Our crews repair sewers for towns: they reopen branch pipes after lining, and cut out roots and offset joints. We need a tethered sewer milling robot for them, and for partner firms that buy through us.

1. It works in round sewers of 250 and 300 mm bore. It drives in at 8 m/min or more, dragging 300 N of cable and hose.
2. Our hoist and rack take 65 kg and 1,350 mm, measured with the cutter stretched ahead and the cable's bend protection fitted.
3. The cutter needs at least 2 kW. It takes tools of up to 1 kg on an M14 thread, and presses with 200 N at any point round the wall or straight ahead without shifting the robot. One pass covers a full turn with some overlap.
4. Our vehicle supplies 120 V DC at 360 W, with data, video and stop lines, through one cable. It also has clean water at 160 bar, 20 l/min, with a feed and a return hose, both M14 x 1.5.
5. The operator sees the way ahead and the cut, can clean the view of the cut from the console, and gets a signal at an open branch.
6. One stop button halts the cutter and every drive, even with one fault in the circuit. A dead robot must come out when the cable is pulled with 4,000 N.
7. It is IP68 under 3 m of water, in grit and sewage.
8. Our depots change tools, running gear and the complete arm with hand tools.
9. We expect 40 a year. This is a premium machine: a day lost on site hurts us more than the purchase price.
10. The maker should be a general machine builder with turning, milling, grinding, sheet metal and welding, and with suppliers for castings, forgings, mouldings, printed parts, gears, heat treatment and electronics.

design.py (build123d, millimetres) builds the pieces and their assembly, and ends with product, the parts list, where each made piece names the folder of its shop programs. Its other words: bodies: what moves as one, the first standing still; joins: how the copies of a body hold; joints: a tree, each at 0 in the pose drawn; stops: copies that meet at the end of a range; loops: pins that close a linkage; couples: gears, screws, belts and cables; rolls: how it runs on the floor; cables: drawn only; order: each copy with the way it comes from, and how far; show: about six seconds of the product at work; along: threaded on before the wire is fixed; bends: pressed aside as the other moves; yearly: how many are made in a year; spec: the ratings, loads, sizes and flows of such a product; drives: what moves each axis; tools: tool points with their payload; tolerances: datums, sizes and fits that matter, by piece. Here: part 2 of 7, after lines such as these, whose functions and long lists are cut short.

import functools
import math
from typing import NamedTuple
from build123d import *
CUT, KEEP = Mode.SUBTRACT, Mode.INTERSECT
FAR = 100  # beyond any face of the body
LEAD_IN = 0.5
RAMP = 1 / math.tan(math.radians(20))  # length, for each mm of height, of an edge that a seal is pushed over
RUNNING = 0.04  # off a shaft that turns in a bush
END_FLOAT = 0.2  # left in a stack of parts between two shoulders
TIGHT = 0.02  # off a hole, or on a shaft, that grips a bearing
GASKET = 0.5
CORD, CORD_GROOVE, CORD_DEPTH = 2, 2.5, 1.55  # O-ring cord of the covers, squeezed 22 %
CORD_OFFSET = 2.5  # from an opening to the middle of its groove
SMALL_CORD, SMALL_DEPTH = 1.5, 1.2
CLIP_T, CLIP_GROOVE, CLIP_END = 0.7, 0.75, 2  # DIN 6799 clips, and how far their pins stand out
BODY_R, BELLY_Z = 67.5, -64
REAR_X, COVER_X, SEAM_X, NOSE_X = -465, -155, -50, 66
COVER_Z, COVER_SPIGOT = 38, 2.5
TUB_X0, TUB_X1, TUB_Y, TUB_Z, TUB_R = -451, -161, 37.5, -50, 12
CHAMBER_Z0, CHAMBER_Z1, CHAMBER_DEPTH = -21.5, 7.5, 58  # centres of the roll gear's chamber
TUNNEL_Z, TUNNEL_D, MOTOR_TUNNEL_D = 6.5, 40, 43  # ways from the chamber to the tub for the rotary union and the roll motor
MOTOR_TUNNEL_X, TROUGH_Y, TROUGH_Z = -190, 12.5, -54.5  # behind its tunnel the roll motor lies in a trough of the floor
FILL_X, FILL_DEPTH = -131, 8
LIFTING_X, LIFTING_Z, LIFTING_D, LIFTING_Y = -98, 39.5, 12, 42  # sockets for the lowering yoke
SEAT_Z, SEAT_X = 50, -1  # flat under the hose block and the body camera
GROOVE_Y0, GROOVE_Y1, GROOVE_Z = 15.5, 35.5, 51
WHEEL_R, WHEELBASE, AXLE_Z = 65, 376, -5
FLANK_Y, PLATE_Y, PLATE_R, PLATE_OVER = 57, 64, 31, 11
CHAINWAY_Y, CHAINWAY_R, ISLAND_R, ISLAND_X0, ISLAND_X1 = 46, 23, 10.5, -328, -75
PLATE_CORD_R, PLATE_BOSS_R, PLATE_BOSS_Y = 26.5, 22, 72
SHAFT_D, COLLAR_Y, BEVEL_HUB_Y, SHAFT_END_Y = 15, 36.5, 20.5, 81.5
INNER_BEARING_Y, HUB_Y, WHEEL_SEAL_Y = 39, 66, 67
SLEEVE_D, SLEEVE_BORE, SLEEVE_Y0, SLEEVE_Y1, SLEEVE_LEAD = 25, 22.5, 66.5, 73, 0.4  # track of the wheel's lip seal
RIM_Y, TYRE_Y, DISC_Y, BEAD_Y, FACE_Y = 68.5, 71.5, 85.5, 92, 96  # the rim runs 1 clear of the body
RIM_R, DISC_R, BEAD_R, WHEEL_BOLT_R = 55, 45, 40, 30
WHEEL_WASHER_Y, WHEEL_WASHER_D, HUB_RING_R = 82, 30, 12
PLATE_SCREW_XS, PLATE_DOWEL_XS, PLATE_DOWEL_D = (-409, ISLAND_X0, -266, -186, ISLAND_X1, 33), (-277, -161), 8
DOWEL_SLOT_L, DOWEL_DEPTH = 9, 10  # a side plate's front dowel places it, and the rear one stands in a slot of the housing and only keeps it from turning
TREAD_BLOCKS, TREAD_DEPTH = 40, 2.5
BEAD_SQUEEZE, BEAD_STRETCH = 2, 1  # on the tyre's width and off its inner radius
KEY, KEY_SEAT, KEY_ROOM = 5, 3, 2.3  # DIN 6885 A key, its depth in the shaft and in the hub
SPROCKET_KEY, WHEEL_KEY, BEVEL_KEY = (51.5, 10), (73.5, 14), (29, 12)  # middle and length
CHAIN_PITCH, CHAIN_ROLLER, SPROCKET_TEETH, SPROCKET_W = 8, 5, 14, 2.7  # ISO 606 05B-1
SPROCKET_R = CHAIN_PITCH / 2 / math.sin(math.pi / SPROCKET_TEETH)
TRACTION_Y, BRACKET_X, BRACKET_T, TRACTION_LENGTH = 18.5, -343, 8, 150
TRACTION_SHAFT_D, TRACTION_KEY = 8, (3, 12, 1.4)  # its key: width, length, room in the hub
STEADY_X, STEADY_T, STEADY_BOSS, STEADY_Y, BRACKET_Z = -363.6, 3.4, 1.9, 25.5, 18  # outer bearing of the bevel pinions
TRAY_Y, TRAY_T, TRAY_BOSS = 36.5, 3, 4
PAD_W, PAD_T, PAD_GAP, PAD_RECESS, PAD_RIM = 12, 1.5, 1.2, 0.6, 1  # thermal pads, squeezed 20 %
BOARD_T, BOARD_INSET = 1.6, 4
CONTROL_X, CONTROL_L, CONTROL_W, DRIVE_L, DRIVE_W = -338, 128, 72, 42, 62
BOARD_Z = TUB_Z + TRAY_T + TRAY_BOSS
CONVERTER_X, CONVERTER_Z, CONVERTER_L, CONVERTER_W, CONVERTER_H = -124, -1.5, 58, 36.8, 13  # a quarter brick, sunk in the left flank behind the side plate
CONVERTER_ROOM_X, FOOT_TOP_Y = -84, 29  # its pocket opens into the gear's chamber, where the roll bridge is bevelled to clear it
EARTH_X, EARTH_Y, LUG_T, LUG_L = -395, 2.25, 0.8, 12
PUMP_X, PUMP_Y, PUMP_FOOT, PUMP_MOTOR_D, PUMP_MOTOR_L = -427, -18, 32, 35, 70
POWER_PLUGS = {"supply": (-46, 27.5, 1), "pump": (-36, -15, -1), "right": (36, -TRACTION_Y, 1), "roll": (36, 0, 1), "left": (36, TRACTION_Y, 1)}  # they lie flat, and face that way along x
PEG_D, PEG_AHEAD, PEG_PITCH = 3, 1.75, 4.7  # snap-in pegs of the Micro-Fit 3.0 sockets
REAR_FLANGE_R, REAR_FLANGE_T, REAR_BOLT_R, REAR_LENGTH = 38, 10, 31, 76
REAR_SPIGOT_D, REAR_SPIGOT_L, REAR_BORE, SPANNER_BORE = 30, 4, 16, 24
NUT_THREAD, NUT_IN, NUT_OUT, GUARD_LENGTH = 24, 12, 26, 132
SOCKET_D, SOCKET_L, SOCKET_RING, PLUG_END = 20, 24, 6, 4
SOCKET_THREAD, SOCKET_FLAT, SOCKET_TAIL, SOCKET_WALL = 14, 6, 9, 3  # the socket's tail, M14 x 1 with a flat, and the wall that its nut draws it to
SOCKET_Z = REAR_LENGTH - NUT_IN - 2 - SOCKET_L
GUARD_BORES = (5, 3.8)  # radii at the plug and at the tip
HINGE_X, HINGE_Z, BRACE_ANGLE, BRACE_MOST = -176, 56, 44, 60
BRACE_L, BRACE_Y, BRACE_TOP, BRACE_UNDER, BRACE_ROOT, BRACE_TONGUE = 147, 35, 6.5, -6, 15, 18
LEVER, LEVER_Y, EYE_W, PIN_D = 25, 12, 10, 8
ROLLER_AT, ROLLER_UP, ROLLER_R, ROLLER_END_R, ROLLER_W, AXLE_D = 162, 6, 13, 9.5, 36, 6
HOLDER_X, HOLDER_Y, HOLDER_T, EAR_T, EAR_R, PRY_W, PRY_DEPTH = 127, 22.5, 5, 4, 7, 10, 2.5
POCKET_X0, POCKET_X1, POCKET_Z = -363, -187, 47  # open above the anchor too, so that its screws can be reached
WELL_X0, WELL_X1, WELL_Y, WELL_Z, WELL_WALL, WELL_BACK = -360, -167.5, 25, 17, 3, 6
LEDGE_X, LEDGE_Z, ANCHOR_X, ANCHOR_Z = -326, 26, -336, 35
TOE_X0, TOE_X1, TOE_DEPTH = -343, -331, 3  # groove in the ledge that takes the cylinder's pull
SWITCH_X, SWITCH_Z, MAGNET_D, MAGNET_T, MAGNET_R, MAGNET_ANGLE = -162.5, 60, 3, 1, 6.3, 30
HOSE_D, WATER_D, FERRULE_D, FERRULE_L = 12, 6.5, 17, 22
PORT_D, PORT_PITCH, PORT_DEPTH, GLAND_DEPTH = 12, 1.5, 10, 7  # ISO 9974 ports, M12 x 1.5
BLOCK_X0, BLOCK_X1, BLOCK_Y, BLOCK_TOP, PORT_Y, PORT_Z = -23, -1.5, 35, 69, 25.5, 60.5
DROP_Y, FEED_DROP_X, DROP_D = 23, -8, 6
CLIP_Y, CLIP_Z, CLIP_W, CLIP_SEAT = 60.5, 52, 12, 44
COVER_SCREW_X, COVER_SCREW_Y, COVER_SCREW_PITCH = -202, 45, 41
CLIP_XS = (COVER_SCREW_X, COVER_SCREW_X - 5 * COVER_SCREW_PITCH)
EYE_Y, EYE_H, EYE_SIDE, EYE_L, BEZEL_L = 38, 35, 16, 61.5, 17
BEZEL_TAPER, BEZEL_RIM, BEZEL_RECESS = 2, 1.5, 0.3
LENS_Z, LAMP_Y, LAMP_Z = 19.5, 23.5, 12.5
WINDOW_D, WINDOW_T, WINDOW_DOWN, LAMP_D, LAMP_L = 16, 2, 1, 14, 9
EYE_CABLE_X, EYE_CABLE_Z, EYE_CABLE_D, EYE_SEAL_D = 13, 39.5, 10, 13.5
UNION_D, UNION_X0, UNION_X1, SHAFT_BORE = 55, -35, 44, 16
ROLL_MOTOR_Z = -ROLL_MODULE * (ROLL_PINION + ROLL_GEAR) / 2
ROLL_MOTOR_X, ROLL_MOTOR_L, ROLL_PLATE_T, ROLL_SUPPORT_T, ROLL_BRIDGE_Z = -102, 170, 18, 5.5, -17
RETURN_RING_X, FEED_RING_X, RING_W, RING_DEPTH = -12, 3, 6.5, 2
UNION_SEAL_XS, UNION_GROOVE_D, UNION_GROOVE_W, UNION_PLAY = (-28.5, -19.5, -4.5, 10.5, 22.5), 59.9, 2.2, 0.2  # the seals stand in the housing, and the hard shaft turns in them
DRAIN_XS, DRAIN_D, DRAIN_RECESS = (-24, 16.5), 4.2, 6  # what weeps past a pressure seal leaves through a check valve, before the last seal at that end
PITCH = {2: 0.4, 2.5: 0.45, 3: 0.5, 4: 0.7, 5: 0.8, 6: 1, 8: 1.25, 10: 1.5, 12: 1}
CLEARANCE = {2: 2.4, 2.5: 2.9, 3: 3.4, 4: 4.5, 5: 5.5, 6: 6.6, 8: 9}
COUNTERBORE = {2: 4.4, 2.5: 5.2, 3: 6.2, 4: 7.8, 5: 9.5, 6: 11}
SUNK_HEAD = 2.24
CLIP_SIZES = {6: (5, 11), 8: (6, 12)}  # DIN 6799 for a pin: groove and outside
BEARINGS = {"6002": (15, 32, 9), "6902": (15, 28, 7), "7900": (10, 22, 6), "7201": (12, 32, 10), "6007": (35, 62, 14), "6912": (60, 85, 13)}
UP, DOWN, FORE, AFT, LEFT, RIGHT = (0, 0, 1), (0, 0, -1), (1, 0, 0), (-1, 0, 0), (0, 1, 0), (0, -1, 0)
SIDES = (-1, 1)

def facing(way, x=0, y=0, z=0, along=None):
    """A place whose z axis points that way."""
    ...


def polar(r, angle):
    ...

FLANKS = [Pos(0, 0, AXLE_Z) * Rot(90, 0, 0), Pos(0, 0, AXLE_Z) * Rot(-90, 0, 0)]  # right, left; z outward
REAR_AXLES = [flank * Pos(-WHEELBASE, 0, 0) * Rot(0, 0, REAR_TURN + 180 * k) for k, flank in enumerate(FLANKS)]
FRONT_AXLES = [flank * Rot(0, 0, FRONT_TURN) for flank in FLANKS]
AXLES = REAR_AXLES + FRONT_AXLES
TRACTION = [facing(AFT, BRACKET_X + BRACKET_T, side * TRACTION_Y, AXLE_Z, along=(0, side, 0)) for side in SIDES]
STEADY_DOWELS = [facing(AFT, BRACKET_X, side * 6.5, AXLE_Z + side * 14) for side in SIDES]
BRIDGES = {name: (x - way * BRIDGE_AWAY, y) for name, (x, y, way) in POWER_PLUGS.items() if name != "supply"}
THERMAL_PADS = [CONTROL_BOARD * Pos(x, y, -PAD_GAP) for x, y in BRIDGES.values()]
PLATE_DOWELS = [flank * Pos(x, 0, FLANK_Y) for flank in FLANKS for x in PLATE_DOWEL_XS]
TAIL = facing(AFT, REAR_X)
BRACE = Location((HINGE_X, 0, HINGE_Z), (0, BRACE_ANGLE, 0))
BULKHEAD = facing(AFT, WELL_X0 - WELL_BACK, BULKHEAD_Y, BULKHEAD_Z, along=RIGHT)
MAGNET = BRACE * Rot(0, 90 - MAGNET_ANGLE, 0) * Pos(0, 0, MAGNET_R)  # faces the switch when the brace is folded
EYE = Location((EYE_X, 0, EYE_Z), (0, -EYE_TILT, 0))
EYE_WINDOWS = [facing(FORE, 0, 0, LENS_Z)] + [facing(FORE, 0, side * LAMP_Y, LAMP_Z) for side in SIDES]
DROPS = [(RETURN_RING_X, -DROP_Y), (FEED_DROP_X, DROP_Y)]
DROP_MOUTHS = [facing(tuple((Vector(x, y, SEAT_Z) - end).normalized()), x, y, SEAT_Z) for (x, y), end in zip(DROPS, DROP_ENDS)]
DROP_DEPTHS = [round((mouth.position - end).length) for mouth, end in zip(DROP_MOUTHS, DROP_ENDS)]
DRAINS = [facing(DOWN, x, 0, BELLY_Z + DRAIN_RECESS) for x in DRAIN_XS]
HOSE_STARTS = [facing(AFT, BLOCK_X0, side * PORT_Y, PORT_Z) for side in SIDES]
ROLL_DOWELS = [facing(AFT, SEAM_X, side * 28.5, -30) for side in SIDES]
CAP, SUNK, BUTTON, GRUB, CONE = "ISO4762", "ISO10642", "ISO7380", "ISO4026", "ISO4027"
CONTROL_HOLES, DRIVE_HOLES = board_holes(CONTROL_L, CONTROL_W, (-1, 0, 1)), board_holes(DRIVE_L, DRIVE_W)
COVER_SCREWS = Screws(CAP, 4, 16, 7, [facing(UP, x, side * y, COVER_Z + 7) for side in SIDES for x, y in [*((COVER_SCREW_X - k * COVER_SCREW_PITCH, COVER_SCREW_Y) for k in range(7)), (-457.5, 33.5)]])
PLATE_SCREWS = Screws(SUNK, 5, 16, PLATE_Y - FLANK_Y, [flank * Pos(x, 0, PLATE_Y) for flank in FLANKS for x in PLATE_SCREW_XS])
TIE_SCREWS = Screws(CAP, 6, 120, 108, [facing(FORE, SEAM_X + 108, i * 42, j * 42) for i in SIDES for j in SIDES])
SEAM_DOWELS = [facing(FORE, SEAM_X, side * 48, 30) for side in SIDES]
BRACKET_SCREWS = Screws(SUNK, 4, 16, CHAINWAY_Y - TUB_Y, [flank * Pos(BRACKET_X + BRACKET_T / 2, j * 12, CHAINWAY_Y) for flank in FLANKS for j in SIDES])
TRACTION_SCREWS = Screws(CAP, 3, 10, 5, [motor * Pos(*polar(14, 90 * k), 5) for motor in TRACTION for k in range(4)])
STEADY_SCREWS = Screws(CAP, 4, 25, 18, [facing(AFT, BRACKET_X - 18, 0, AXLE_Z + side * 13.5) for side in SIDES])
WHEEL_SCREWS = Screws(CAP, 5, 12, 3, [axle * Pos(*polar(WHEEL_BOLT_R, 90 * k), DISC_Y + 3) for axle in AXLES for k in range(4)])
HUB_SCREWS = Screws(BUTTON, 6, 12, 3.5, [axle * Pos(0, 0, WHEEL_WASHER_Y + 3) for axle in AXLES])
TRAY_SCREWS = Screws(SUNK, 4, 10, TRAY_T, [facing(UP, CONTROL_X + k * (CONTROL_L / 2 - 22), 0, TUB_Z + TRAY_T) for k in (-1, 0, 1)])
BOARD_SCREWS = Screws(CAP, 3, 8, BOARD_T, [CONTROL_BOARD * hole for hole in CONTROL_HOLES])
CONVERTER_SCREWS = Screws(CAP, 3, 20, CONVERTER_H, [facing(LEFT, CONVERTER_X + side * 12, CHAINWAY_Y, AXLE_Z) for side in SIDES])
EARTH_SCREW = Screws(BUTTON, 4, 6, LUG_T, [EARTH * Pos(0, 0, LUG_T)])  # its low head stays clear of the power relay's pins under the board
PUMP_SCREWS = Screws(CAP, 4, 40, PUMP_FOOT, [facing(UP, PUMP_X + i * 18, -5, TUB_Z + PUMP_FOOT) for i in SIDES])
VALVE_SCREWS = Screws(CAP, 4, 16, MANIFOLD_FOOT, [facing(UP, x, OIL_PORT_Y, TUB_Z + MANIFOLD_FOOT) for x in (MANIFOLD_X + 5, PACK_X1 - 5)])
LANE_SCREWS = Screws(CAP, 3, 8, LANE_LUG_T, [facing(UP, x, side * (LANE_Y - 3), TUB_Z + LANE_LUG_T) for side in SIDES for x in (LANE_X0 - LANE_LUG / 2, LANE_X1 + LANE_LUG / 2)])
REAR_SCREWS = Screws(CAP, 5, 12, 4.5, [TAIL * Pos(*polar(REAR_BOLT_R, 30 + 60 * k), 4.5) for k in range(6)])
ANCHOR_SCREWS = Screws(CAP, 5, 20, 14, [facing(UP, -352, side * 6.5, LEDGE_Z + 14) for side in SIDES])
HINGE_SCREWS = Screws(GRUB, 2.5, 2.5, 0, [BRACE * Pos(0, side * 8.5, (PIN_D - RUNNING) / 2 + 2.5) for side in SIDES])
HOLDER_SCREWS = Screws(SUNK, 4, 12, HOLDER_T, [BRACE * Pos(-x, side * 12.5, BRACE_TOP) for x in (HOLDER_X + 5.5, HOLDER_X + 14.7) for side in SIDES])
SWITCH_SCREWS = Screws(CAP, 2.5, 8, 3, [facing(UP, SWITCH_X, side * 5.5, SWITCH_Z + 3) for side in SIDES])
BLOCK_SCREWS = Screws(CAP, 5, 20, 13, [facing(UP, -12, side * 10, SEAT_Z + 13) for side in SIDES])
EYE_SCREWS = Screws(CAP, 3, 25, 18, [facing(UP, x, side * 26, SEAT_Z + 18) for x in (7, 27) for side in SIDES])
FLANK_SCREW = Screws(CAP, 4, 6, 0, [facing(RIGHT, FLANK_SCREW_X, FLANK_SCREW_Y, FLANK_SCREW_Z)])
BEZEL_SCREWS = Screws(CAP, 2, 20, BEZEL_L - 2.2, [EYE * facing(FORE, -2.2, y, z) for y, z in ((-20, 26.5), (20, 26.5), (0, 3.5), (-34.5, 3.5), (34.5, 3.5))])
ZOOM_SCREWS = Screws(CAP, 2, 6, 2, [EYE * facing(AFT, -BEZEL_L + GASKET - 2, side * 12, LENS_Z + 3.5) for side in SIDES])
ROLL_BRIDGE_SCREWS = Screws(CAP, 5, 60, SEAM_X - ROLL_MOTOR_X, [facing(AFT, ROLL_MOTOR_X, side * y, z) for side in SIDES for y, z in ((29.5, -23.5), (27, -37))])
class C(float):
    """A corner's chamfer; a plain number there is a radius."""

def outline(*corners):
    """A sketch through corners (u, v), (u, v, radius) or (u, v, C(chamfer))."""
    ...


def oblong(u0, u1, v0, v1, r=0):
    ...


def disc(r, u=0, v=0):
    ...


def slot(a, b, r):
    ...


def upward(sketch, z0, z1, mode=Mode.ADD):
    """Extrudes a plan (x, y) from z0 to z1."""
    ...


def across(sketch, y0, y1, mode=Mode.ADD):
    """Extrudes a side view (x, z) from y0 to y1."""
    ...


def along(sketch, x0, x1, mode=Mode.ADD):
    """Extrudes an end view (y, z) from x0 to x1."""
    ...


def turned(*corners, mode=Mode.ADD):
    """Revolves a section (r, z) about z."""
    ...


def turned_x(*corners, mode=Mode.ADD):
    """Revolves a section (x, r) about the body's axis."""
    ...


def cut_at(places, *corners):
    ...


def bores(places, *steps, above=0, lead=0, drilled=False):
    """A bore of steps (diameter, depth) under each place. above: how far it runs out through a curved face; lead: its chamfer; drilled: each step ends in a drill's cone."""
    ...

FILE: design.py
def seats(screws, above=0):
    """Clearance holes for these screws, countersunk, or counterbored so far above the head's seat."""
    r, depth = CLEARANCE[screws.d] / 2, screws.grip + 1
    if screws.standard == SUNK:
        head = SUNK_HEAD * screws.d / 2
        cut_at(screws.places, (0, above), (head + above, above), (r, r - head), (r, -depth), (0, -depth))
    elif above:
        bores(screws.places, (COUNTERBORE[screws.d], 0), (2 * r, depth), above=above)
    else:
        bores(screws.places, (2 * r, depth))


def taps(screws, above=0.5, depth=None):
    """Tapped holes for these screws, two pitches deeper than their tips."""
    depth = depth or screws.length - screws.grip + round(2 * PITCH[screws.d], 1)
    bores([place * Pos(0, 0, -screws.grip) for place in screws.places], (screws.d, depth), above=above)


def ring_seats(places, bore, hole=None):
    """A counterbore for an O-ring of that bore round a hole (diameter, depth) in a joint face."""
    bores(places, (bore + 2 * SMALL_CORD + 0.4, SMALL_DEPTH), *([hole] if hole else []))


def dowel_slot(place, d, length, depth):
    """A blind slot under that place, along its x, with a lead-in."""
    ends = [(side * (length - d) / 2, 0) for side in SIDES]
    extrude(place * slot(*ends, d / 2), -depth, mode=CUT)
    extrude(place * slot(*ends, d / 2 + LEAD_IN), -LEAD_IN, taper=45, mode=CUT)


def band(sketch, away, width):
    """A strip of that width, so far outside a sketch's edge."""
    with BuildSketch() as flat:
        add(offset(sketch, away + width / 2, mode=Mode.PRIVATE))
        add(offset(sketch, away - width / 2, mode=Mode.PRIVATE), mode=CUT)
    return flat.sketch


def flank_points(module, teeth, shift=0, backlash=0.1):
    """One flank of an involute tooth of 20 degrees, root to tip, as (radius, angle from the tooth's middle)."""
    pressure, pitch = math.radians(20), module * teeth / 2
    base, root, tip = pitch * math.cos(pressure), pitch - (1.25 - shift) * module, pitch + (1 + shift) * module
    half = (module * (math.pi / 2 + 2 * shift * math.tan(pressure)) - backlash) / (2 * pitch)
    involute = lambda r: math.tan(a := math.acos(min(base / r, 1))) - a
    start = max(base, root)
    radii = [root] * (root < base) + [start + (tip - start) * f for f in (0, 0.15, 0.4, 0.7, 1)]
    return [(r, math.degrees(half + involute(pitch) - involute(r))) for r in radii]


def gear(module, teeth, shift=0, backlash=0.1):
    """A spur gear's outline, with a tooth on +x."""
    points, step = flank_points(module, teeth, shift, backlash), 360 / teeth
    (root, foot), (tip, top) = points[0], points[-1]
    with BuildSketch() as flat:
        with BuildLine():
            for middle in (k * step for k in range(teeth)):
                for way in SIDES:
                    flank = [polar(r, middle + way * a) for r, a in points]
                    Spline(*flank[-5:])
                    if len(flank) > 5:
                        Line(*flank[:2])
                ThreePointArc(polar(tip, middle - top), polar(tip, middle), polar(tip, middle + top))
                ThreePointArc(polar(root, middle + foot), polar(root, middle + step / 2), polar(root, middle + step - foot))
        make_face()
    return flat.sketch


def keyway(bore, width=KEY, room=KEY_ROOM):
    return oblong(0, bore / 2 + room, -width / 2, width / 2)


def clipped_pin(d, head, grip):
    """A headed pin with a groove for its clip; z = 0 is under the head."""
    r, groove, start = (d - RUNNING) / 2, CLIP_SIZES[d][0] / 2, grip + 0.1
    turned(
        (0, -head[1]), (head[0] / 2, -head[1], C(0.5)), (head[0] / 2, 0), (r, 0), (r, start), (groove, start), (groove, start + CLIP_GROOVE), (r, start + CLIP_GROOVE),
        (r, start + CLIP_END, C(0.3)), (0, start + CLIP_END),
    )


def key_seat(d, middle, length):
    """A key's pocket in the +x side of a shaft along z."""
    along(slot((0, middle - (length - KEY) / 2), (0, middle + (length - KEY) / 2), KEY / 2), d / 2 - KEY_SEAT, d, CUT)


# ---------------------------------------------------------------- carriage

TUB = oblong(TUB_X0, TUB_X1, -TUB_Y, TUB_Y, TUB_R)
CHAMBER = slot((0, CHAMBER_Z0), (0, CHAMBER_Z1), TUB_Y)
PLATE_CORD = slot((-WHEELBASE, 0), (0, 0), PLATE_CORD_R - CORD_OFFSET)


def flanks_and_belly():
    """What both carriage housings share: the flat belly, and on each flank the plate's recess and the chain's way."""
    upward(oblong(REAR_X - 1, NOSE_X + 1, -FAR, FAR), -FAR, BELLY_Z, CUT)
    chainway = slot((-WHEELBASE, AXLE_Z), (0, AXLE_Z), CHAINWAY_R) - slot((ISLAND_X0, AXLE_Z), (ISLAND_X1, AXLE_Z), ISLAND_R)
    for side in SIDES:
        across(slot((-WHEELBASE - PLATE_OVER, AXLE_Z), (PLATE_OVER, AXLE_Z), PLATE_R + 0.3), side * FLANK_Y, side * FAR, CUT)
        across(chainway, side * CHAINWAY_Y, side * FLANK_Y, CUT)
    taps(PLATE_SCREWS)


def make_carriage_housing():
    with BuildPart() as housing:
        turned_x((REAR_X, 0), (REAR_X, BODY_R, C(2)), (SEAM_X, BODY_R, C(0.5)), (SEAM_X, 0))
        flanks_and_belly()
        upward(oblong(REAR_X - 1, COVER_X, -FAR, FAR), COVER_Z, FAR, CUT)
        # Tub, with a rebate for the cover's seal
        upward(TUB, TUB_Z, COVER_Z, CUT)
        upward(offset(TUB, CORD_GROOVE, mode=Mode.PRIVATE), COVER_Z - CORD_DEPTH, COVER_Z, CUT)
        # Chamber of the roll gear, with tunnels for the roll motor and the cables
        along(CHAMBER, SEAM_X - CHAMBER_DEPTH, SEAM_X, CUT)
        along(band(CHAMBER, CORD_OFFSET, CORD_GROOVE), SEAM_X - CORD_DEPTH, SEAM_X, CUT)
        bores([facing(FORE, SEAM_X - CHAMBER_DEPTH, 0, ROLL_MOTOR_Z)], (MOTOR_TUNNEL_D, SEAM_X - CHAMBER_DEPTH - MOTOR_TUNNEL_X))
        upward(oblong(ROLL_MOTOR_X - ROLL_MOTOR_L - 2.5, MOTOR_TUNNEL_X + 15, -TROUGH_Y, TROUGH_Y, 10.5), TROUGH_Z, TUB_Z, CUT)
        bores([facing(FORE, SEAM_X - CHAMBER_DEPTH, 0, TUNNEL_Z)], (TUNNEL_D, SEAM_X - CHAMBER_DEPTH - TUB_X1 + 5))
        # Pocket of the converter, which gives its heat to the housing
        half = CONVERTER_W / 2 + 1
        across(oblong(CONVERTER_X - CONVERTER_L / 2 - 1.5, CONVERTER_ROOM_X, CONVERTER_Z - half, CONVERTER_Z + half, 4.2), CHAINWAY_Y - CONVERTER_H, FLANK_Y, CUT)
        # The hoses sweep in through two channels
        for side in SIDES:
            channel = [(SEAM_X + 1, GROOVE_Y0), (-92, GROOVE_Y0, 70), (-134, 33, 20), (-146, 48), (-110, 48), (-84, GROOVE_Y1, 70), (SEAM_X + 1, GROOVE_Y1)]
            upward(outline(*[(c[0], side * c[1], *c[2:]) for c in channel]), GROOVE_Z, FAR, CUT)
        bores([axle * Pos(0, 0, CHAINWAY_Y) for axle in REAR_AXLES], (BEARINGS["6902"][1], CHAINWAY_Y - INNER_BEARING_Y + END_FLOAT), (24, CHAINWAY_Y - TUB_Y + 1), lead=LEAD_IN)
        bores([facing(UP, FILL_X, 0, BODY_R - FILL_DEPTH)], (19, 0), (10, 9), (8.5, 36), above=FILL_DEPTH + 1)
        bores([facing((0, side, 0), LIFTING_X, side * LIFTING_Y, LIFTING_Z) for side in SIDES], (LIFTING_D, 0), above=BODY_R - LIFTING_Y)
        bores([TAIL], (REAR_SPIGOT_D, REAR_SPIGOT_L + 0.5), (REAR_BORE, TUB_X0 - REAR_X + 1), lead=LEAD_IN)
        bores(SEAM_DOWELS, (5, 9))
        bores(PLATE_DOWELS[1::2], (PLATE_DOWEL_D, DOWEL_DEPTH), lead=LEAD_IN)
        for place in PLATE_DOWELS[::2]:
            dowel_slot(place, PLATE_DOWEL_D, DOWEL_SLOT_L, DOWEL_DEPTH)
        seats(BRACKET_SCREWS)
        for screws in (COVER_SCREWS, TIE_SCREWS, REAR_SCREWS, TRAY_SCREWS, CONVERTER_SCREWS, EARTH_SCREW, PUMP_SCREWS, VALVE_SCREWS, LANE_SCREWS):
            taps(screws)
    return housing.part


def make_front_housing():
    rear_d, front_d = BEARINGS["6007"][1] - TIGHT, BEARINGS["6912"][1] - TIGHT
    bore = (UNION_D + UNION_PLAY) / 2
    grooves = sorted([(x, UNION_GROOVE_W, UNION_GROOVE_D / 2) for x in UNION_SEAL_XS] + [(x, RING_W, bore + RING_DEPTH) for x in (RETURN_RING_X, FEED_RING_X)], reverse=True)
    with BuildPart() as housing:
        turned_x(
            (SEAM_X, rear_d / 2, C(LEAD_IN)), (SEAM_X, BODY_R, C(0.5)), (NOSE_X, BODY_R, C(5)), (NOSE_X, front_d / 2, C(LEAD_IN)),
            (UNION_X1, front_d / 2), (UNION_X1, 38), (UNION_X1 - 1, 38), (UNION_X1 - 1, bore, C(1)),
            *[corner for x, w, floor in grooves for corner in ((x + w / 2, bore), (x + w / 2, floor), (x - w / 2, floor), (x - w / 2, bore))],
            (UNION_X0, bore, C(LEAD_IN)), (UNION_X0, rear_d / 2),
        )
        flanks_and_belly()
        # Seat of the hose block and the camera, with a rib between the hoses
        upward(oblong(SEAT_X, NOSE_X + 1, -FAR, FAR), SEAT_Z, FAR, CUT)
        rib = outline((SEAM_X - 2, -GROOVE_Y0), (BLOCK_X0 - 0.5, -GROOVE_Y0, 2), (BLOCK_X0 - 0.5, GROOVE_Y0, 2), (SEAM_X - 2, GROOVE_Y0))
        upward(oblong(SEAM_X - 1, SEAT_X, -GROOVE_Y1, GROOVE_Y1) - rib, SEAT_Z, FAR, CUT)
        # Water drops to the two ring grooves round the roll shaft, and a drain with a sunk valve at each end of the union
        for mouth, depth in zip(DROP_MOUTHS, DROP_DEPTHS):
            bores([mouth], (DROP_D, depth), above=DROP_D / 2)
        bores(DRAINS, (12, 0), (5, 5), (DRAIN_D, -BELLY_Z - DRAIN_RECESS - UNION_D / 2 + 1), above=DRAIN_RECESS)
        # Way of the camera's cable and its plug
        bores([facing(UP, EYE_CABLE_X, 0, SEAT_Z)], (EYE_CABLE_D + 1, SEAT_Z - EYE_CABLE_Z + EYE_CABLE_D / 2 + 0.5))
        bores([facing(AFT, SEAM_X, 0, EYE_CABLE_Z)], (EYE_CABLE_D, EYE_CABLE_X - SEAM_X))
        bores(FLANK_SCREW.places, (COUNTERBORE[4], 0), (FLANK_SCREW.d, FLANK_SCREW.length + 1.5), above=10)
        bores([axle * Pos(0, 0, CHAINWAY_Y) for axle in FRONT_AXLES], (BEARINGS["6902"][1], CHAINWAY_Y - INNER_BEARING_Y + END_FLOAT), (24, CHAINWAY_Y - COLLAR_Y + 1), lead=LEAD_IN)
        bores([place * Rot(180, 0, 0) for place in SEAM_DOWELS], (5, 9))
        bores(ROLL_DOWELS, (4, 8))
        bores(TIE_SCREWS.places, (COUNTERBORE[6], 0), (7, TIE_SCREWS.grip), above=10)
        for screws in (BLOCK_SCREWS, EYE_SCREWS, ROLL_BRIDGE_SCREWS):
            taps(screws)
    return housing.part


def make_top_cover():
    with BuildPart() as cover:
        turned_x((REAR_X, 0), (REAR_X, BODY_R, C(2)), (COVER_X - 0.4, BODY_R), (COVER_X - 0.4, 0))
        upward(oblong(REAR_X, COVER_X, -55, 55), COVER_Z, FAR, KEEP)
        # A spigot locates it in the tub
        upward(offset(TUB, -0.1, mode=Mode.PRIVATE), COVER_Z - COVER_SPIGOT, COVER_Z)
        upward(oblong(WELL_X0 - WELL_BACK, WELL_X1 + WELL_WALL, -WELL_Y - WELL_WALL, WELL_Y + WELL_WALL, 11), WELL_Z - WELL_WALL, COVER_Z)
        tongue = BRACE_TONGUE + 0.3
        upward(oblong(POCKET_X0, POCKET_X1, -BRACE_Y - 1, BRACE_Y + 1, 4.5), POCKET_Z, FAR, CUT)
        upward(oblong(WELL_X0, POCKET_X1 - 6, -WELL_Y, WELL_Y, 8.5), LEDGE_Z, POCKET_Z, CUT)
        upward(oblong(LEDGE_X, POCKET_X1 - 6, -WELL_Y, WELL_Y, 8.5), WELL_Z, POCKET_Z, CUT)
        upward(oblong(TOE_X0, TOE_X1, -LEVER_Y - 5, LEVER_Y + 5, 4.5), LEDGE_Z - TOE_DEPTH, LEDGE_Z, CUT)
        upward(oblong(POCKET_X1 - 30, WELL_X1, -tongue, tongue, 6.5), WELL_Z, FAR, CUT)
        upward(oblong(POCKET_X1 - 10, WELL_X1, -tongue, tongue, 3.1), POCKET_Z - 1, FAR, CUT)
        upward(oblong(WELL_X1 - 4, SWITCH_X + 4.5, -11, 11, 2.5), SWITCH_Z, FAR, CUT)
        for side in SIDES:
            for x in CLIP_XS:
                upward(oblong(x - CLIP_W / 2 - 0.5, x + CLIP_W / 2 + 0.5, side * (COVER_SCREW_Y - 5), side * FAR, 4.5), CLIP_SEAT, FAR, CUT)
        bores([facing(RIGHT, HINGE_X, -FAR / 2, HINGE_Z)], (PIN_D, FAR))
        # The feather edge over each mouth of the hinge hole is milled back
        for side in SIDES:
            upward(slot((HINGE_X, side * 31.5), (HINGE_X, side * 36), 2.2), HINGE_Z + 2, FAR, CUT)
        bores([BULKHEAD], (6, WELL_BACK + 2))
        bores([facing(DOWN, PUMP_X, PUMP_Y, COVER_Z - COVER_SPIGOT)], (PUMP_MOTOR_D + 1, TUB_Z + PUMP_FOOT + PUMP_MOTOR_L + 1 - COVER_Z + COVER_SPIGOT))  # room for the pump's motor
        bores([facing(UP, SWITCH_X, 0, SWITCH_Z)], (5.5, 0.8), (3.2, SWITCH_Z - COVER_Z + COVER_SPIGOT))
        seats(COVER_SCREWS, above=20)
        taps(ANCHOR_SCREWS)
        taps(SWITCH_SCREWS)
    return cover.part

def make_side_plate():
    """Its inner face lies on z = 0, the front axle on the origin."""
    (_, seat_d, seat_w), top = BEARINGS["6002"], PLATE_BOSS_Y - FLANK_Y
    with BuildPart() as plate:
        upward(slot((-WHEELBASE - PLATE_OVER, 0), (PLATE_OVER, 0), PLATE_R), 0, PLATE_Y - FLANK_Y)
        chamfer(plate.edges().group_by(Axis.Z)[-1], 1)
        for x in (-WHEELBASE, 0):
            upward(disc(PLATE_BOSS_R, x), 0, top)
        upward(band(PLATE_CORD, CORD_OFFSET, CORD_GROOVE), 0, CORD_DEPTH, CUT)
        bores([facing(DOWN, x) for x in (-WHEELBASE, 0)], (seat_d, seat_w), (28, top), lead=LEAD_IN)
        bores([facing(UP, x, 0, top) for x in (-WHEELBASE, 0)], (35, PLATE_BOSS_Y - WHEEL_SEAL_Y), lead=LEAD_IN)
        ring_seats([facing(DOWN, x) for x in PLATE_SCREW_XS[1:-1]], 7)
        bores([facing(DOWN, x) for x in PLATE_DOWEL_XS], (PLATE_DOWEL_D, PLATE_Y - FLANK_Y), lead=LEAD_IN)
        seats(PLATE_SCREWS.only(*range(len(PLATE_SCREW_XS))).seen_from(FLANKS[0] * Pos(0, 0, FLANK_Y)))
    return plate.part


def socket_tail(play=0):
    """The section of the tether socket's tail; its flat faces +x."""
    return disc(SOCKET_THREAD / 2 + play) & oblong(-FAR, SOCKET_FLAT + play, -FAR, FAR)


def make_rear_block():
    with BuildPart() as block:
        spigot, mouth, wall = (REAR_SPIGOT_D - RUNNING) / 2, SOCKET_Z + SOCKET_L - 3, SOCKET_Z - SOCKET_WALL
        turned(
            (SPANNER_BORE / 2, -REAR_SPIGOT_L, C(LEAD_IN)), (spigot, -REAR_SPIGOT_L, C(LEAD_IN)), (spigot, 0), (REAR_FLANGE_R, 0), (REAR_FLANGE_R, REAR_FLANGE_T, C(1)),
            (26, REAR_FLANGE_T), (26, REAR_LENGTH - 15, C(1)), (23, REAR_LENGTH - 15), (23, REAR_LENGTH, C(1)),
            (NUT_THREAD / 2, REAR_LENGTH), (NUT_THREAD / 2, mouth), (SOCKET_D / 2 + 0.1, mouth, C(LEAD_IN)), (SOCKET_D / 2 + 0.1, SOCKET_Z), (0, SOCKET_Z), (0, wall), (SPANNER_BORE / 2, wall),
        )
        upward(socket_tail(0.1), wall, SOCKET_Z, CUT)
        upward(band(disc(REAR_SPIGOT_D / 2), 5, CORD_GROOVE), 0, CORD_DEPTH, CUT)
        seats(REAR_SCREWS.seen_from(TAIL), above=REAR_FLANGE_T)
    return block.part


def make_plug_nut():
    """Draws the tether's plug into its socket, and takes the tether's pull. z = 0 is its shoulder."""
    with BuildPart() as nut:
        turned(
            (9.5, -NUT_IN), (NUT_THREAD / 2, -NUT_IN, C(1)), (NUT_THREAD / 2, -3), (10.8, -3), (10.8, 0), (18, 0), (18, 10, 8), (13.5, 17, 4), (13.5, NUT_OUT, 4),
            (8, NUT_OUT), (8, PLUG_END), (9.5, PLUG_END),
        )
        for side in SIDES:
            upward(oblong(-FAR, FAR, side * 16, side * FAR), -1, NUT_OUT, CUT)
    return nut.part


def make_bend_guard():
    """z = 0 is the nut's shoulder."""
    with BuildPart() as guard:
        turned(
            (GUARD_BORES[0], PLUG_END), (7.9, PLUG_END), (7.9, 62, 60), (11.8, 84, 50), (11.4, 108, 40), (7.5, 122, 6), (7.5, GUARD_LENGTH, 2.5), (GUARD_BORES[1], GUARD_LENGTH),
        )
    return guard.part


# ---------------------------------------------------------------- wheels and their drive


def wheel_shaft(start):
    """z counts from the middle of the body."""
    r = SHAFT_D / 2
    stub = [(r, start, C(LEAD_IN)), (r, COLLAR_Y), (9.5, COLLAR_Y)] if start < COLLAR_Y else [(9.5, start, C(LEAD_IN))]
    turned((0, start), *stub, (9.5, INNER_BEARING_Y), (r, INNER_BEARING_Y), (r, SHAFT_END_Y, C(LEAD_IN)), (0, SHAFT_END_Y))
    key_seat(SHAFT_D, *SPROCKET_KEY)
    key_seat(SHAFT_D, *WHEEL_KEY)
    taps(HUB_SCREWS.only(0).seen_from(AXLES[0]))


def make_front_shaft():
    with BuildPart() as shaft:
        wheel_shaft(COLLAR_Y)
    return shaft.part


def make_rear_shaft():
    with BuildPart() as shaft:
        wheel_shaft(BEVEL_HUB_Y)
        key_seat(SHAFT_D, *BEVEL_KEY)
    return shaft.part


def make_sprocket():
    """z = 0 is the middle of the teeth."""
    half, step = (FLANK_Y - CHAINWAY_Y) / 2, 360 / SPROCKET_TEETH
    with BuildPart() as sprocket:
        hub = [(SHAFT_D / 2, half, C(0.3)), (9.5, half), (9.5, half - 0.5), (12, half - 0.5), (12, SPROCKET_W / 2), (SPROCKET_R + 2, SPROCKET_W / 2)]
        turned(*hub, *[(c[0], -c[1], *c[2:]) for c in reversed(hub)])
        with BuildSketch(Plane.XY.offset(-half)):
            seat = CHAIN_ROLLER / 2 + 0.05
            gap = outline((SPROCKET_R - seat / math.sin(math.radians(25)), 0, seat), (SPROCKET_R + 4, -4.68), (SPROCKET_R + 4, 4.68))
            with PolarLocations(0, SPROCKET_TEETH, start_angle=step / 2):
                add(gap)
        extrude(amount=2 * half, mode=CUT)
        upward(keyway(SHAFT_D), -half, half, CUT)
    return sprocket.part


def make_wheel_hub():
    """z counts from the middle of the body."""
    boss = (SLEEVE_BORE - RUNNING) / 2
    with BuildPart() as hub:
        turned(
            (SHAFT_D / 2, HUB_Y, C(0.3)), (10, HUB_Y), (10, SLEEVE_Y0), (boss, SLEEVE_Y0, C(0.3)), (boss, RIM_Y), (RIM_R, RIM_Y, C(1)), (RIM_R, TYRE_Y),
            (BEAD_R, TYRE_Y), (BEAD_R, DISC_Y, C(1)), (WHEEL_WASHER_D / 2 + 0.5, DISC_Y), (WHEEL_WASHER_D / 2 + 0.5, WHEEL_WASHER_Y), (SHAFT_D / 2, WHEEL_WASHER_Y),
        )
        upward(disc(PLATE_BOSS_R + 1) - disc(boss), RIM_Y, SLEEVE_Y1, CUT)
        upward(keyway(SHAFT_D), HUB_Y, DISC_Y, CUT)
        # A ring under the washer keeps the water out of the keyway
        upward(band(disc(HUB_RING_R), 0, 2), WHEEL_WASHER_Y - SMALL_DEPTH, WHEEL_WASHER_Y, CUT)
        taps(WHEEL_SCREWS.only(0, 1, 2, 3).seen_from(AXLES[0]))
    return hub.part


def make_seal_sleeve():
    """The hard, ground track of a wheel's lip seal. z counts from the middle of the body."""
    with BuildPart() as sleeve:
        turned((SLEEVE_BORE / 2, SLEEVE_Y0), (SLEEVE_D / 2, SLEEVE_Y0, C(SLEEVE_LEAD)), (SLEEVE_D / 2, SLEEVE_Y1), (SLEEVE_BORE / 2, SLEEVE_Y1))
    return sleeve.part


def make_wheel_disc():
    """z counts from the middle of the body."""
    with BuildPart() as plate:
        turned((8, DISC_Y), (BEAD_R, DISC_Y, C(1)), (BEAD_R, BEAD_Y), (DISC_R, BEAD_Y), (DISC_R, FACE_Y - 2), (DISC_R - 5, FACE_Y), (8, FACE_Y))
        # Cross slot for the wheel puller
        upward(slot((-17, 0), (17, 0), 4.5), DISC_Y, FACE_Y, CUT)
        upward(slot((0, -10), (0, 10), 4.5), FACE_Y - 3, FACE_Y, CUT)
        bores([Pos(*polar(21, angle), FACE_Y) for angle in (-45, 135)], (4.2, 5))
        seats(WHEEL_SCREWS.only(0, 1, 2, 3).seen_from(AXLES[0]), above=10)
    return plate.part


def make_tyre():
    """z = 0 is the middle of the tread. It is stretched over the hub, and the disc's screws squeeze its bead."""
    inner, outer, bead = (y - (TYRE_Y + FACE_Y - 1) / 2 for y in (TYRE_Y, FACE_Y - 1, BEAD_Y + BEAD_SQUEEZE))
    with BuildPart() as tyre:
        turned((BEAD_R - BEAD_STRETCH, inner), (WHEEL_R - 5, inner, 5), (WHEEL_R, -4, 10), (WHEEL_R, 4, 10), (WHEEL_R - 5, outer, 5), (DISC_R, outer), (DISC_R, bead), (BEAD_R - BEAD_STRETCH, bead))
        # Staggered blocks on both sides of a middle rib, and studs on the shoulders
        for side in SIDES:
            for k, (floor, z0, width) in enumerate(((TREAD_DEPTH, 1, 4.4), (TREAD_DEPTH + 2.5, 7.5, 5))):
                with BuildSketch(Plane.XY.offset(side * z0)):
                    with PolarLocations(WHEEL_R - floor + 4, TREAD_BLOCKS, start_angle=(side > 0) * 180 / TREAD_BLOCKS):
                        Rectangle(8, width)
                extrude(amount=side * 12, mode=CUT)
    return tyre.part


def make_motor_bracket():
    """Carries both traction gearmotors across the tub."""
    half = TUB_Y - RUNNING / 2
    with BuildPart() as bracket:
        along(oblong(-half, half, AXLE_Z - BRACKET_Z, AXLE_Z + BRACKET_Z, 2), BRACKET_X, BRACKET_X + BRACKET_T)
        bores([motor * Rot(180, 0, 0) for motor in TRACTION], (21, BRACKET_T), lead=LEAD_IN)
        bores(TRACTION_SCREWS.places, (5.8, 0), (CLEARANCE[3], TRACTION_SCREWS.grip), above=BRACKET_T)
        bores(STEADY_DOWELS, (3, BRACKET_T))
        taps(BRACKET_SCREWS)
        taps(STEADY_SCREWS, depth=BRACKET_T)
    return bracket.part


def make_pinion_steady():
    """Bears the free ends of both traction shafts, so that each bevel pinion runs between two bearings."""
    plate, axes = STEADY_X + STEADY_T, [(side * TRACTION_Y, AXLE_Z) for side in SIDES]
    with BuildPart() as steady:
        along(oblong(-STEADY_Y, STEADY_Y, AXLE_Z - BRACKET_Z, AXLE_Z + BRACKET_Z, 7), STEADY_X, plate)
        along(oblong(-10, 10, AXLE_Z - BRACKET_Z, AXLE_Z + BRACKET_Z) - [disc(14, *axis) for axis in axes], plate, BRACKET_X)
        for axis in axes:
            along(disc(6, *axis), plate, plate + STEADY_BOSS)
        bores([facing(FORE, plate + STEADY_BOSS, *axis) for axis in axes], (TRACTION_SHAFT_D, STEADY_T + STEADY_BOSS), lead=0.3)
        bores([place * Rot(180, 0, 0) for place in STEADY_DOWELS], (3, 7))
        seats(STEADY_SCREWS, above=STEADY_T)
    return steady.part


PAD = oblong(-PAD_W / 2, PAD_W / 2, -PAD_W / 2, PAD_W / 2, 2)


def make_tray():
    """Carries the control board on the tub's floor; a land under each H-bridge, with a recess for its pad, leads its heat into the housing."""
    land, recess = PAD_W / 2 + PAD_RIM, PAD_W / 2 + 0.1
    with BuildPart() as tray:
        upward(oblong(CONTROL_X - CONTROL_L / 2, CONTROL_X + CONTROL_L / 2, -TRAY_Y, TRAY_Y, 3), TUB_Z, TUB_Z + TRAY_T)
        upward(slot((EARTH_X, EARTH_Y), (EARTH_X - LUG_L, EARTH_Y), 5), TUB_Z, TUB_Z + TRAY_T, CUT)  # room for the earth lug
        for screw in BOARD_SCREWS.places:
            upward(disc(3.2, screw.position.X, screw.position.Y), TUB_Z, BOARD_Z)
        for pad in THERMAL_PADS:
            seat = Pos(pad.position.X, pad.position.Y)
            upward(seat * oblong(-land, land, -land, land, 3), TUB_Z, BOARD_Z - PAD_GAP + PAD_RECESS)
            upward(seat * oblong(-recess, recess, -recess, recess, 2.2), BOARD_Z - PAD_GAP, BOARD_Z, CUT)
        seats(TRAY_SCREWS)
        taps(BOARD_SCREWS, depth=BOARD_Z - TUB_Z)
    return tray.part


def bare_board(length, width, holes):
    upward(oblong(-length / 2, length / 2, -width / 2, width / 2, 3), 0, BOARD_T)
    bores(holes, (3.2, BOARD_T))


def make_control_board():
    """Two stop channels, branch fuses, regulators, controller, CAN link, four H-bridges, and the brake, valve and lamp outputs."""
    with BuildPart() as board:
        bare_board(CONTROL_L, CONTROL_W, CONTROL_HOLES)
        for name in BRIDGES:
            (x, y, way), pegs = POWER_PLUGS[name], (0,) if name == "pump" else SIDES
            bores([Pos(x + way * PEG_AHEAD, y + side * PEG_PITCH / 2, BOARD_T) for side in pegs], (PEG_D, BOARD_T))
    return board.part


def make_drive_board():
    """The arm's two H-bridges with their controller on the CAN bus."""
    with BuildPart() as board:
        bare_board(DRIVE_L, DRIVE_W, DRIVE_HOLES)
    return board.part


# ---------------------------------------------------------------- brace: its origin is the hinge, and it lies toward -x


def make_brace():
    with BuildPart() as brace:
        along(disc(BODY_R, 0, -HINGE_Z), -BRACE_L, -BRACE_ROOT)
        along(oblong(-BRACE_Y, BRACE_Y, BRACE_UNDER, BRACE_TOP), -BRACE_L, -BRACE_ROOT, KEEP)
        across(outline((-BRACE_ROOT, BRACE_UNDER), (BRACE_TOP, BRACE_UNDER), (BRACE_TOP, BRACE_TOP, 6.4), (-BRACE_ROOT, BRACE_TOP)), -BRACE_TONGUE, BRACE_TONGUE)
        # Forked lever for the cylinder's rod
        across(outline((-BRACE_ROOT - 5, 0), (-BRACE_ROOT - 5, BRACE_UNDER), (-BRACE_ROOT + 2, BRACE_UNDER, 6.5), (-7.5, -LEVER - 7.5, 7), (BRACE_TOP, -LEVER - 7.5, 6.5), (BRACE_TOP, 0)), -LEVER_Y, LEVER_Y)
        across(oblong(-FAR, FAR, -FAR, -LEVER + 11), -EYE_W / 2 - 0.2, EYE_W / 2 + 0.2, CUT)
        upward(oblong(-BRACE_L - 10, -HOLDER_X + 0.3, -HOLDER_Y - 0.3, HOLDER_Y + 0.3, 3.2), BRACE_TOP - HOLDER_T, FAR, CUT)
        bores([facing(RIGHT, 0, -BRACE_TONGUE)], (PIN_D, 2 * BRACE_TONGUE))
        bores([facing(RIGHT, 0, -LEVER_Y, -LEVER)], (PIN_D, 2 * LEVER_Y))
        bores([BRACE.inverse() * MAGNET], (MAGNET_D + 0.1, MAGNET_T), above=1)
        taps(HINGE_SCREWS.seen_from(BRACE), depth=5)
        taps(HOLDER_SCREWS.seen_from(BRACE), depth=BRACE_TOP - HOLDER_T - BRACE_UNDER)
    return brace.part


def make_roller_holder():
    under = BRACE_TOP - HOLDER_T
    with BuildPart() as holder:
        upward(outline((-BRACE_L, -HOLDER_Y), (-HOLDER_X, -HOLDER_Y, 3), (-HOLDER_X, HOLDER_Y, 3), (-BRACE_L, HOLDER_Y)), under, BRACE_TOP)
        ear = outline((-BRACE_L, under), (-BRACE_L + 12, under), (-BRACE_L + 12, BRACE_TOP), (-ROLLER_AT + 4, ROLLER_UP + EAR_R, 6), (-ROLLER_AT - EAR_R, ROLLER_UP + EAR_R, 6.5), (-ROLLER_AT - EAR_R, ROLLER_UP - EAR_R, 6.5), (-ROLLER_AT + 6, ROLLER_UP - EAR_R, 6))
        for side in SIDES:
            across(ear, side * (HOLDER_Y - EAR_T), side * HOLDER_Y)
        bores([facing((0, side, 0), -ROLLER_AT, side * HOLDER_Y, ROLLER_UP) for side in SIDES], (AXLE_D, EAR_T))
        upward(Pos(-HOLDER_X) * oblong(-PRY_DEPTH, PRY_DEPTH, -PRY_W / 2, PRY_W / 2, 2.2), under, BRACE_TOP, CUT)  # to prise it out of the brace
        seats(HOLDER_SCREWS.seen_from(BRACE))
    return holder.part


def make_roller():
    with BuildPart() as roller:
        with BuildSketch(Plane.XZ):
            with BuildLine():
                crown = ThreePointArc((ROLLER_END_R, -ROLLER_W / 2), (ROLLER_R, 0), (ROLLER_END_R, ROLLER_W / 2))
                Polyline(crown @ 1, (AXLE_D / 2 + 0.05, ROLLER_W / 2), (AXLE_D / 2 + 0.05, -ROLLER_W / 2), crown @ 0)
            make_face()
        revolve(axis=Axis.Z)
    return roller.part


def make_roller_axle():
    with BuildPart() as axle:
        clipped_pin(AXLE_D, (10, 1.5), 2 * HOLDER_Y)
    return axle.part


def make_hinge_pin():
    with BuildPart() as pin:
        turned((0, -30), ((PIN_D - RUNNING) / 2, -30, C(LEAD_IN)), ((PIN_D - RUNNING) / 2, 30, C(LEAD_IN)), (0, 30))
    return pin.part


def make_anchor():
    """Holds the rear eye of the brace's cylinder on the well's ledge; its toe takes the pull, and the screws only hold it down."""
    with BuildPart() as anchor:
        sole = LEDGE_Z - TOE_DEPTH + END_FLOAT
        toe = [(TOE_X0 + 3, LEDGE_Z, 2.1), (TOE_X0 + 3, sole), (TOE_X1, sole), (TOE_X1, LEDGE_Z + 1.5, 2.5)]
        across(outline((WELL_X0 + 1.5, LEDGE_Z), *toe, (ANCHOR_X + 8, LEDGE_Z + 4.5), (ANCHOR_X + 8, ANCHOR_Z + 10, 7), (WELL_X0 + 1.5, ANCHOR_Z + 10, C(1))), -LEVER_Y, LEVER_Y)
        across(oblong(ANCHOR_X - 9.5, 0, 0, FAR), -EYE_W / 2 - 0.2, EYE_W / 2 + 0.2, CUT)
        bores([facing(RIGHT, ANCHOR_X, -LEVER_Y, ANCHOR_Z)], (PIN_D, 2 * LEVER_Y))
        seats(ANCHOR_SCREWS, above=8)
    return anchor.part


# ---------------------------------------------------------------- hose block and body camera


def make_hose_block():
    with BuildPart() as block:
        along(outline((-BLOCK_Y, SEAT_Z), (BLOCK_Y, SEAT_Z), (BLOCK_Y, BLOCK_TOP, 8), (-BLOCK_Y, BLOCK_TOP, 8)), BLOCK_X0, BLOCK_X1)
        for start, (x, y) in zip(HOSE_STARTS, DROPS):
            bores([start], (PORT_D, PORT_DEPTH + 2), (8.5, x - BLOCK_X0 + 2))
            ring_seats([facing(DOWN, x, y, SEAT_Z)], 7, (WATER_D, PORT_Z - SEAT_Z))
        seats(BLOCK_SCREWS, above=8)
    return block.part


def eye_section(bottom=0):
    with BuildSketch() as section:
        with BuildLine():
            roof = ThreePointArc((-EYE_Y, EYE_SIDE), (0, EYE_H), (EYE_Y, EYE_SIDE))
            Polyline(roof @ 1, (EYE_Y, bottom), (-EYE_Y, bottom), roof @ 0)
        make_face()
    return section.sketch


EYE_ROOM = oblong(-16.5, 16.5, 7.5, 28.5, 4.5)


def make_camera_housing():
    with BuildPart() as housing:
        along(eye_section(-10), -EYE_L, -BEZEL_L)
        with Locations(EYE.inverse() * Pos(0, 0, SEAT_Z)):
            Box(4 * FAR, FAR, FAR, align=(Align.CENTER, Align.CENTER, Align.MAX), mode=CUT)
        along(EYE_ROOM, -BEZEL_L - 40, -BEZEL_L, CUT)
        cable = EYE.inverse() * facing(DOWN, EYE_CABLE_X, 0, SEAT_Z)
        bores([cable], (EYE_CABLE_D - 1, 10))
        extrude(Plane(EYE.inverse() * Pos(0, 0, SEAT_Z)) * band(disc(EYE_SEAL_D / 2, EYE_CABLE_X), SMALL_CORD / 2, 2), SMALL_DEPTH, mode=CUT)
        seats(EYE_SCREWS.seen_from(EYE), above=20)
        taps(BEZEL_SCREWS.seen_from(EYE))
    return housing.part


def make_camera_bezel():
    back, rise = -BEZEL_L + GASKET, EYE_H - EYE_SIDE
    roof = (EYE_Y**2 + rise**2) / (2 * rise)
    with BuildPart() as bezel:
        along(eye_section(), back, 0)
        # The roof tapers toward the face, which lies a little behind its rim
        with Locations(facing(FORE, back, 0, EYE_H - roof)):
            Cone(roof - 0.05, roof - BEZEL_TAPER, -back, align=(Align.CENTER, Align.CENTER, Align.MIN), rotation=(0, 0, 180), mode=KEEP)
        with BuildSketch(Plane.YZ) as face:
            add(disc(roof - BEZEL_TAPER - BEZEL_RIM, 0, EYE_H - roof) & oblong(BEZEL_RIM - EYE_Y, EYE_Y - BEZEL_RIM, BEZEL_RIM, FAR))
            fillet(face.vertices(), 3.2)
        extrude(amount=-BEZEL_RECESS, mode=CUT)
        window = WINDOW_DOWN + WINDOW_T
        bores(EYE_WINDOWS[:1], (21, 0.6), (WINDOW_D + 0.1, window), (LAMP_D + 0.2, BEZEL_L))
        bores(EYE_WINDOWS[1:], (20.5, 0.6), (WINDOW_D + 0.1, window), (LAMP_D + 0.2, window + LAMP_L), (6.5, BEZEL_L))
        # Ways of the lamps' leads
        for side in SIDES:
            along(slot((side * 13, LAMP_Z - 1), (side * LAMP_Y, LAMP_Z), 2.1), back, back + 3, CUT)
        seats(BEZEL_SCREWS.seen_from(EYE), above=3)
        taps(ZOOM_SCREWS.seen_from(EYE))
    return bezel.part


def make_bezel_gasket():
    with BuildPart() as gasket:
        upward(eye_section() - EYE_ROOM, 0, GASKET)
        bores([Pos(p.position.Y, p.position.Z, GASKET) for p in BEZEL_SCREWS.seen_from(EYE).places], (CLEARANCE[2], GASKET))
    return gasket.part


# ---------------------------------------------------------------- roll joint


def relief(middle, width, r, depth):
    """The corners (along, r) of a shallow waist round a cross hole, with a ramp at each end for the seals that pass it."""
    return [(middle - width / 2 - RAMP * depth, r), (middle - width / 2, r - depth), (middle + width / 2, r - depth), (middle + width / 2 + RAMP * depth, r)]
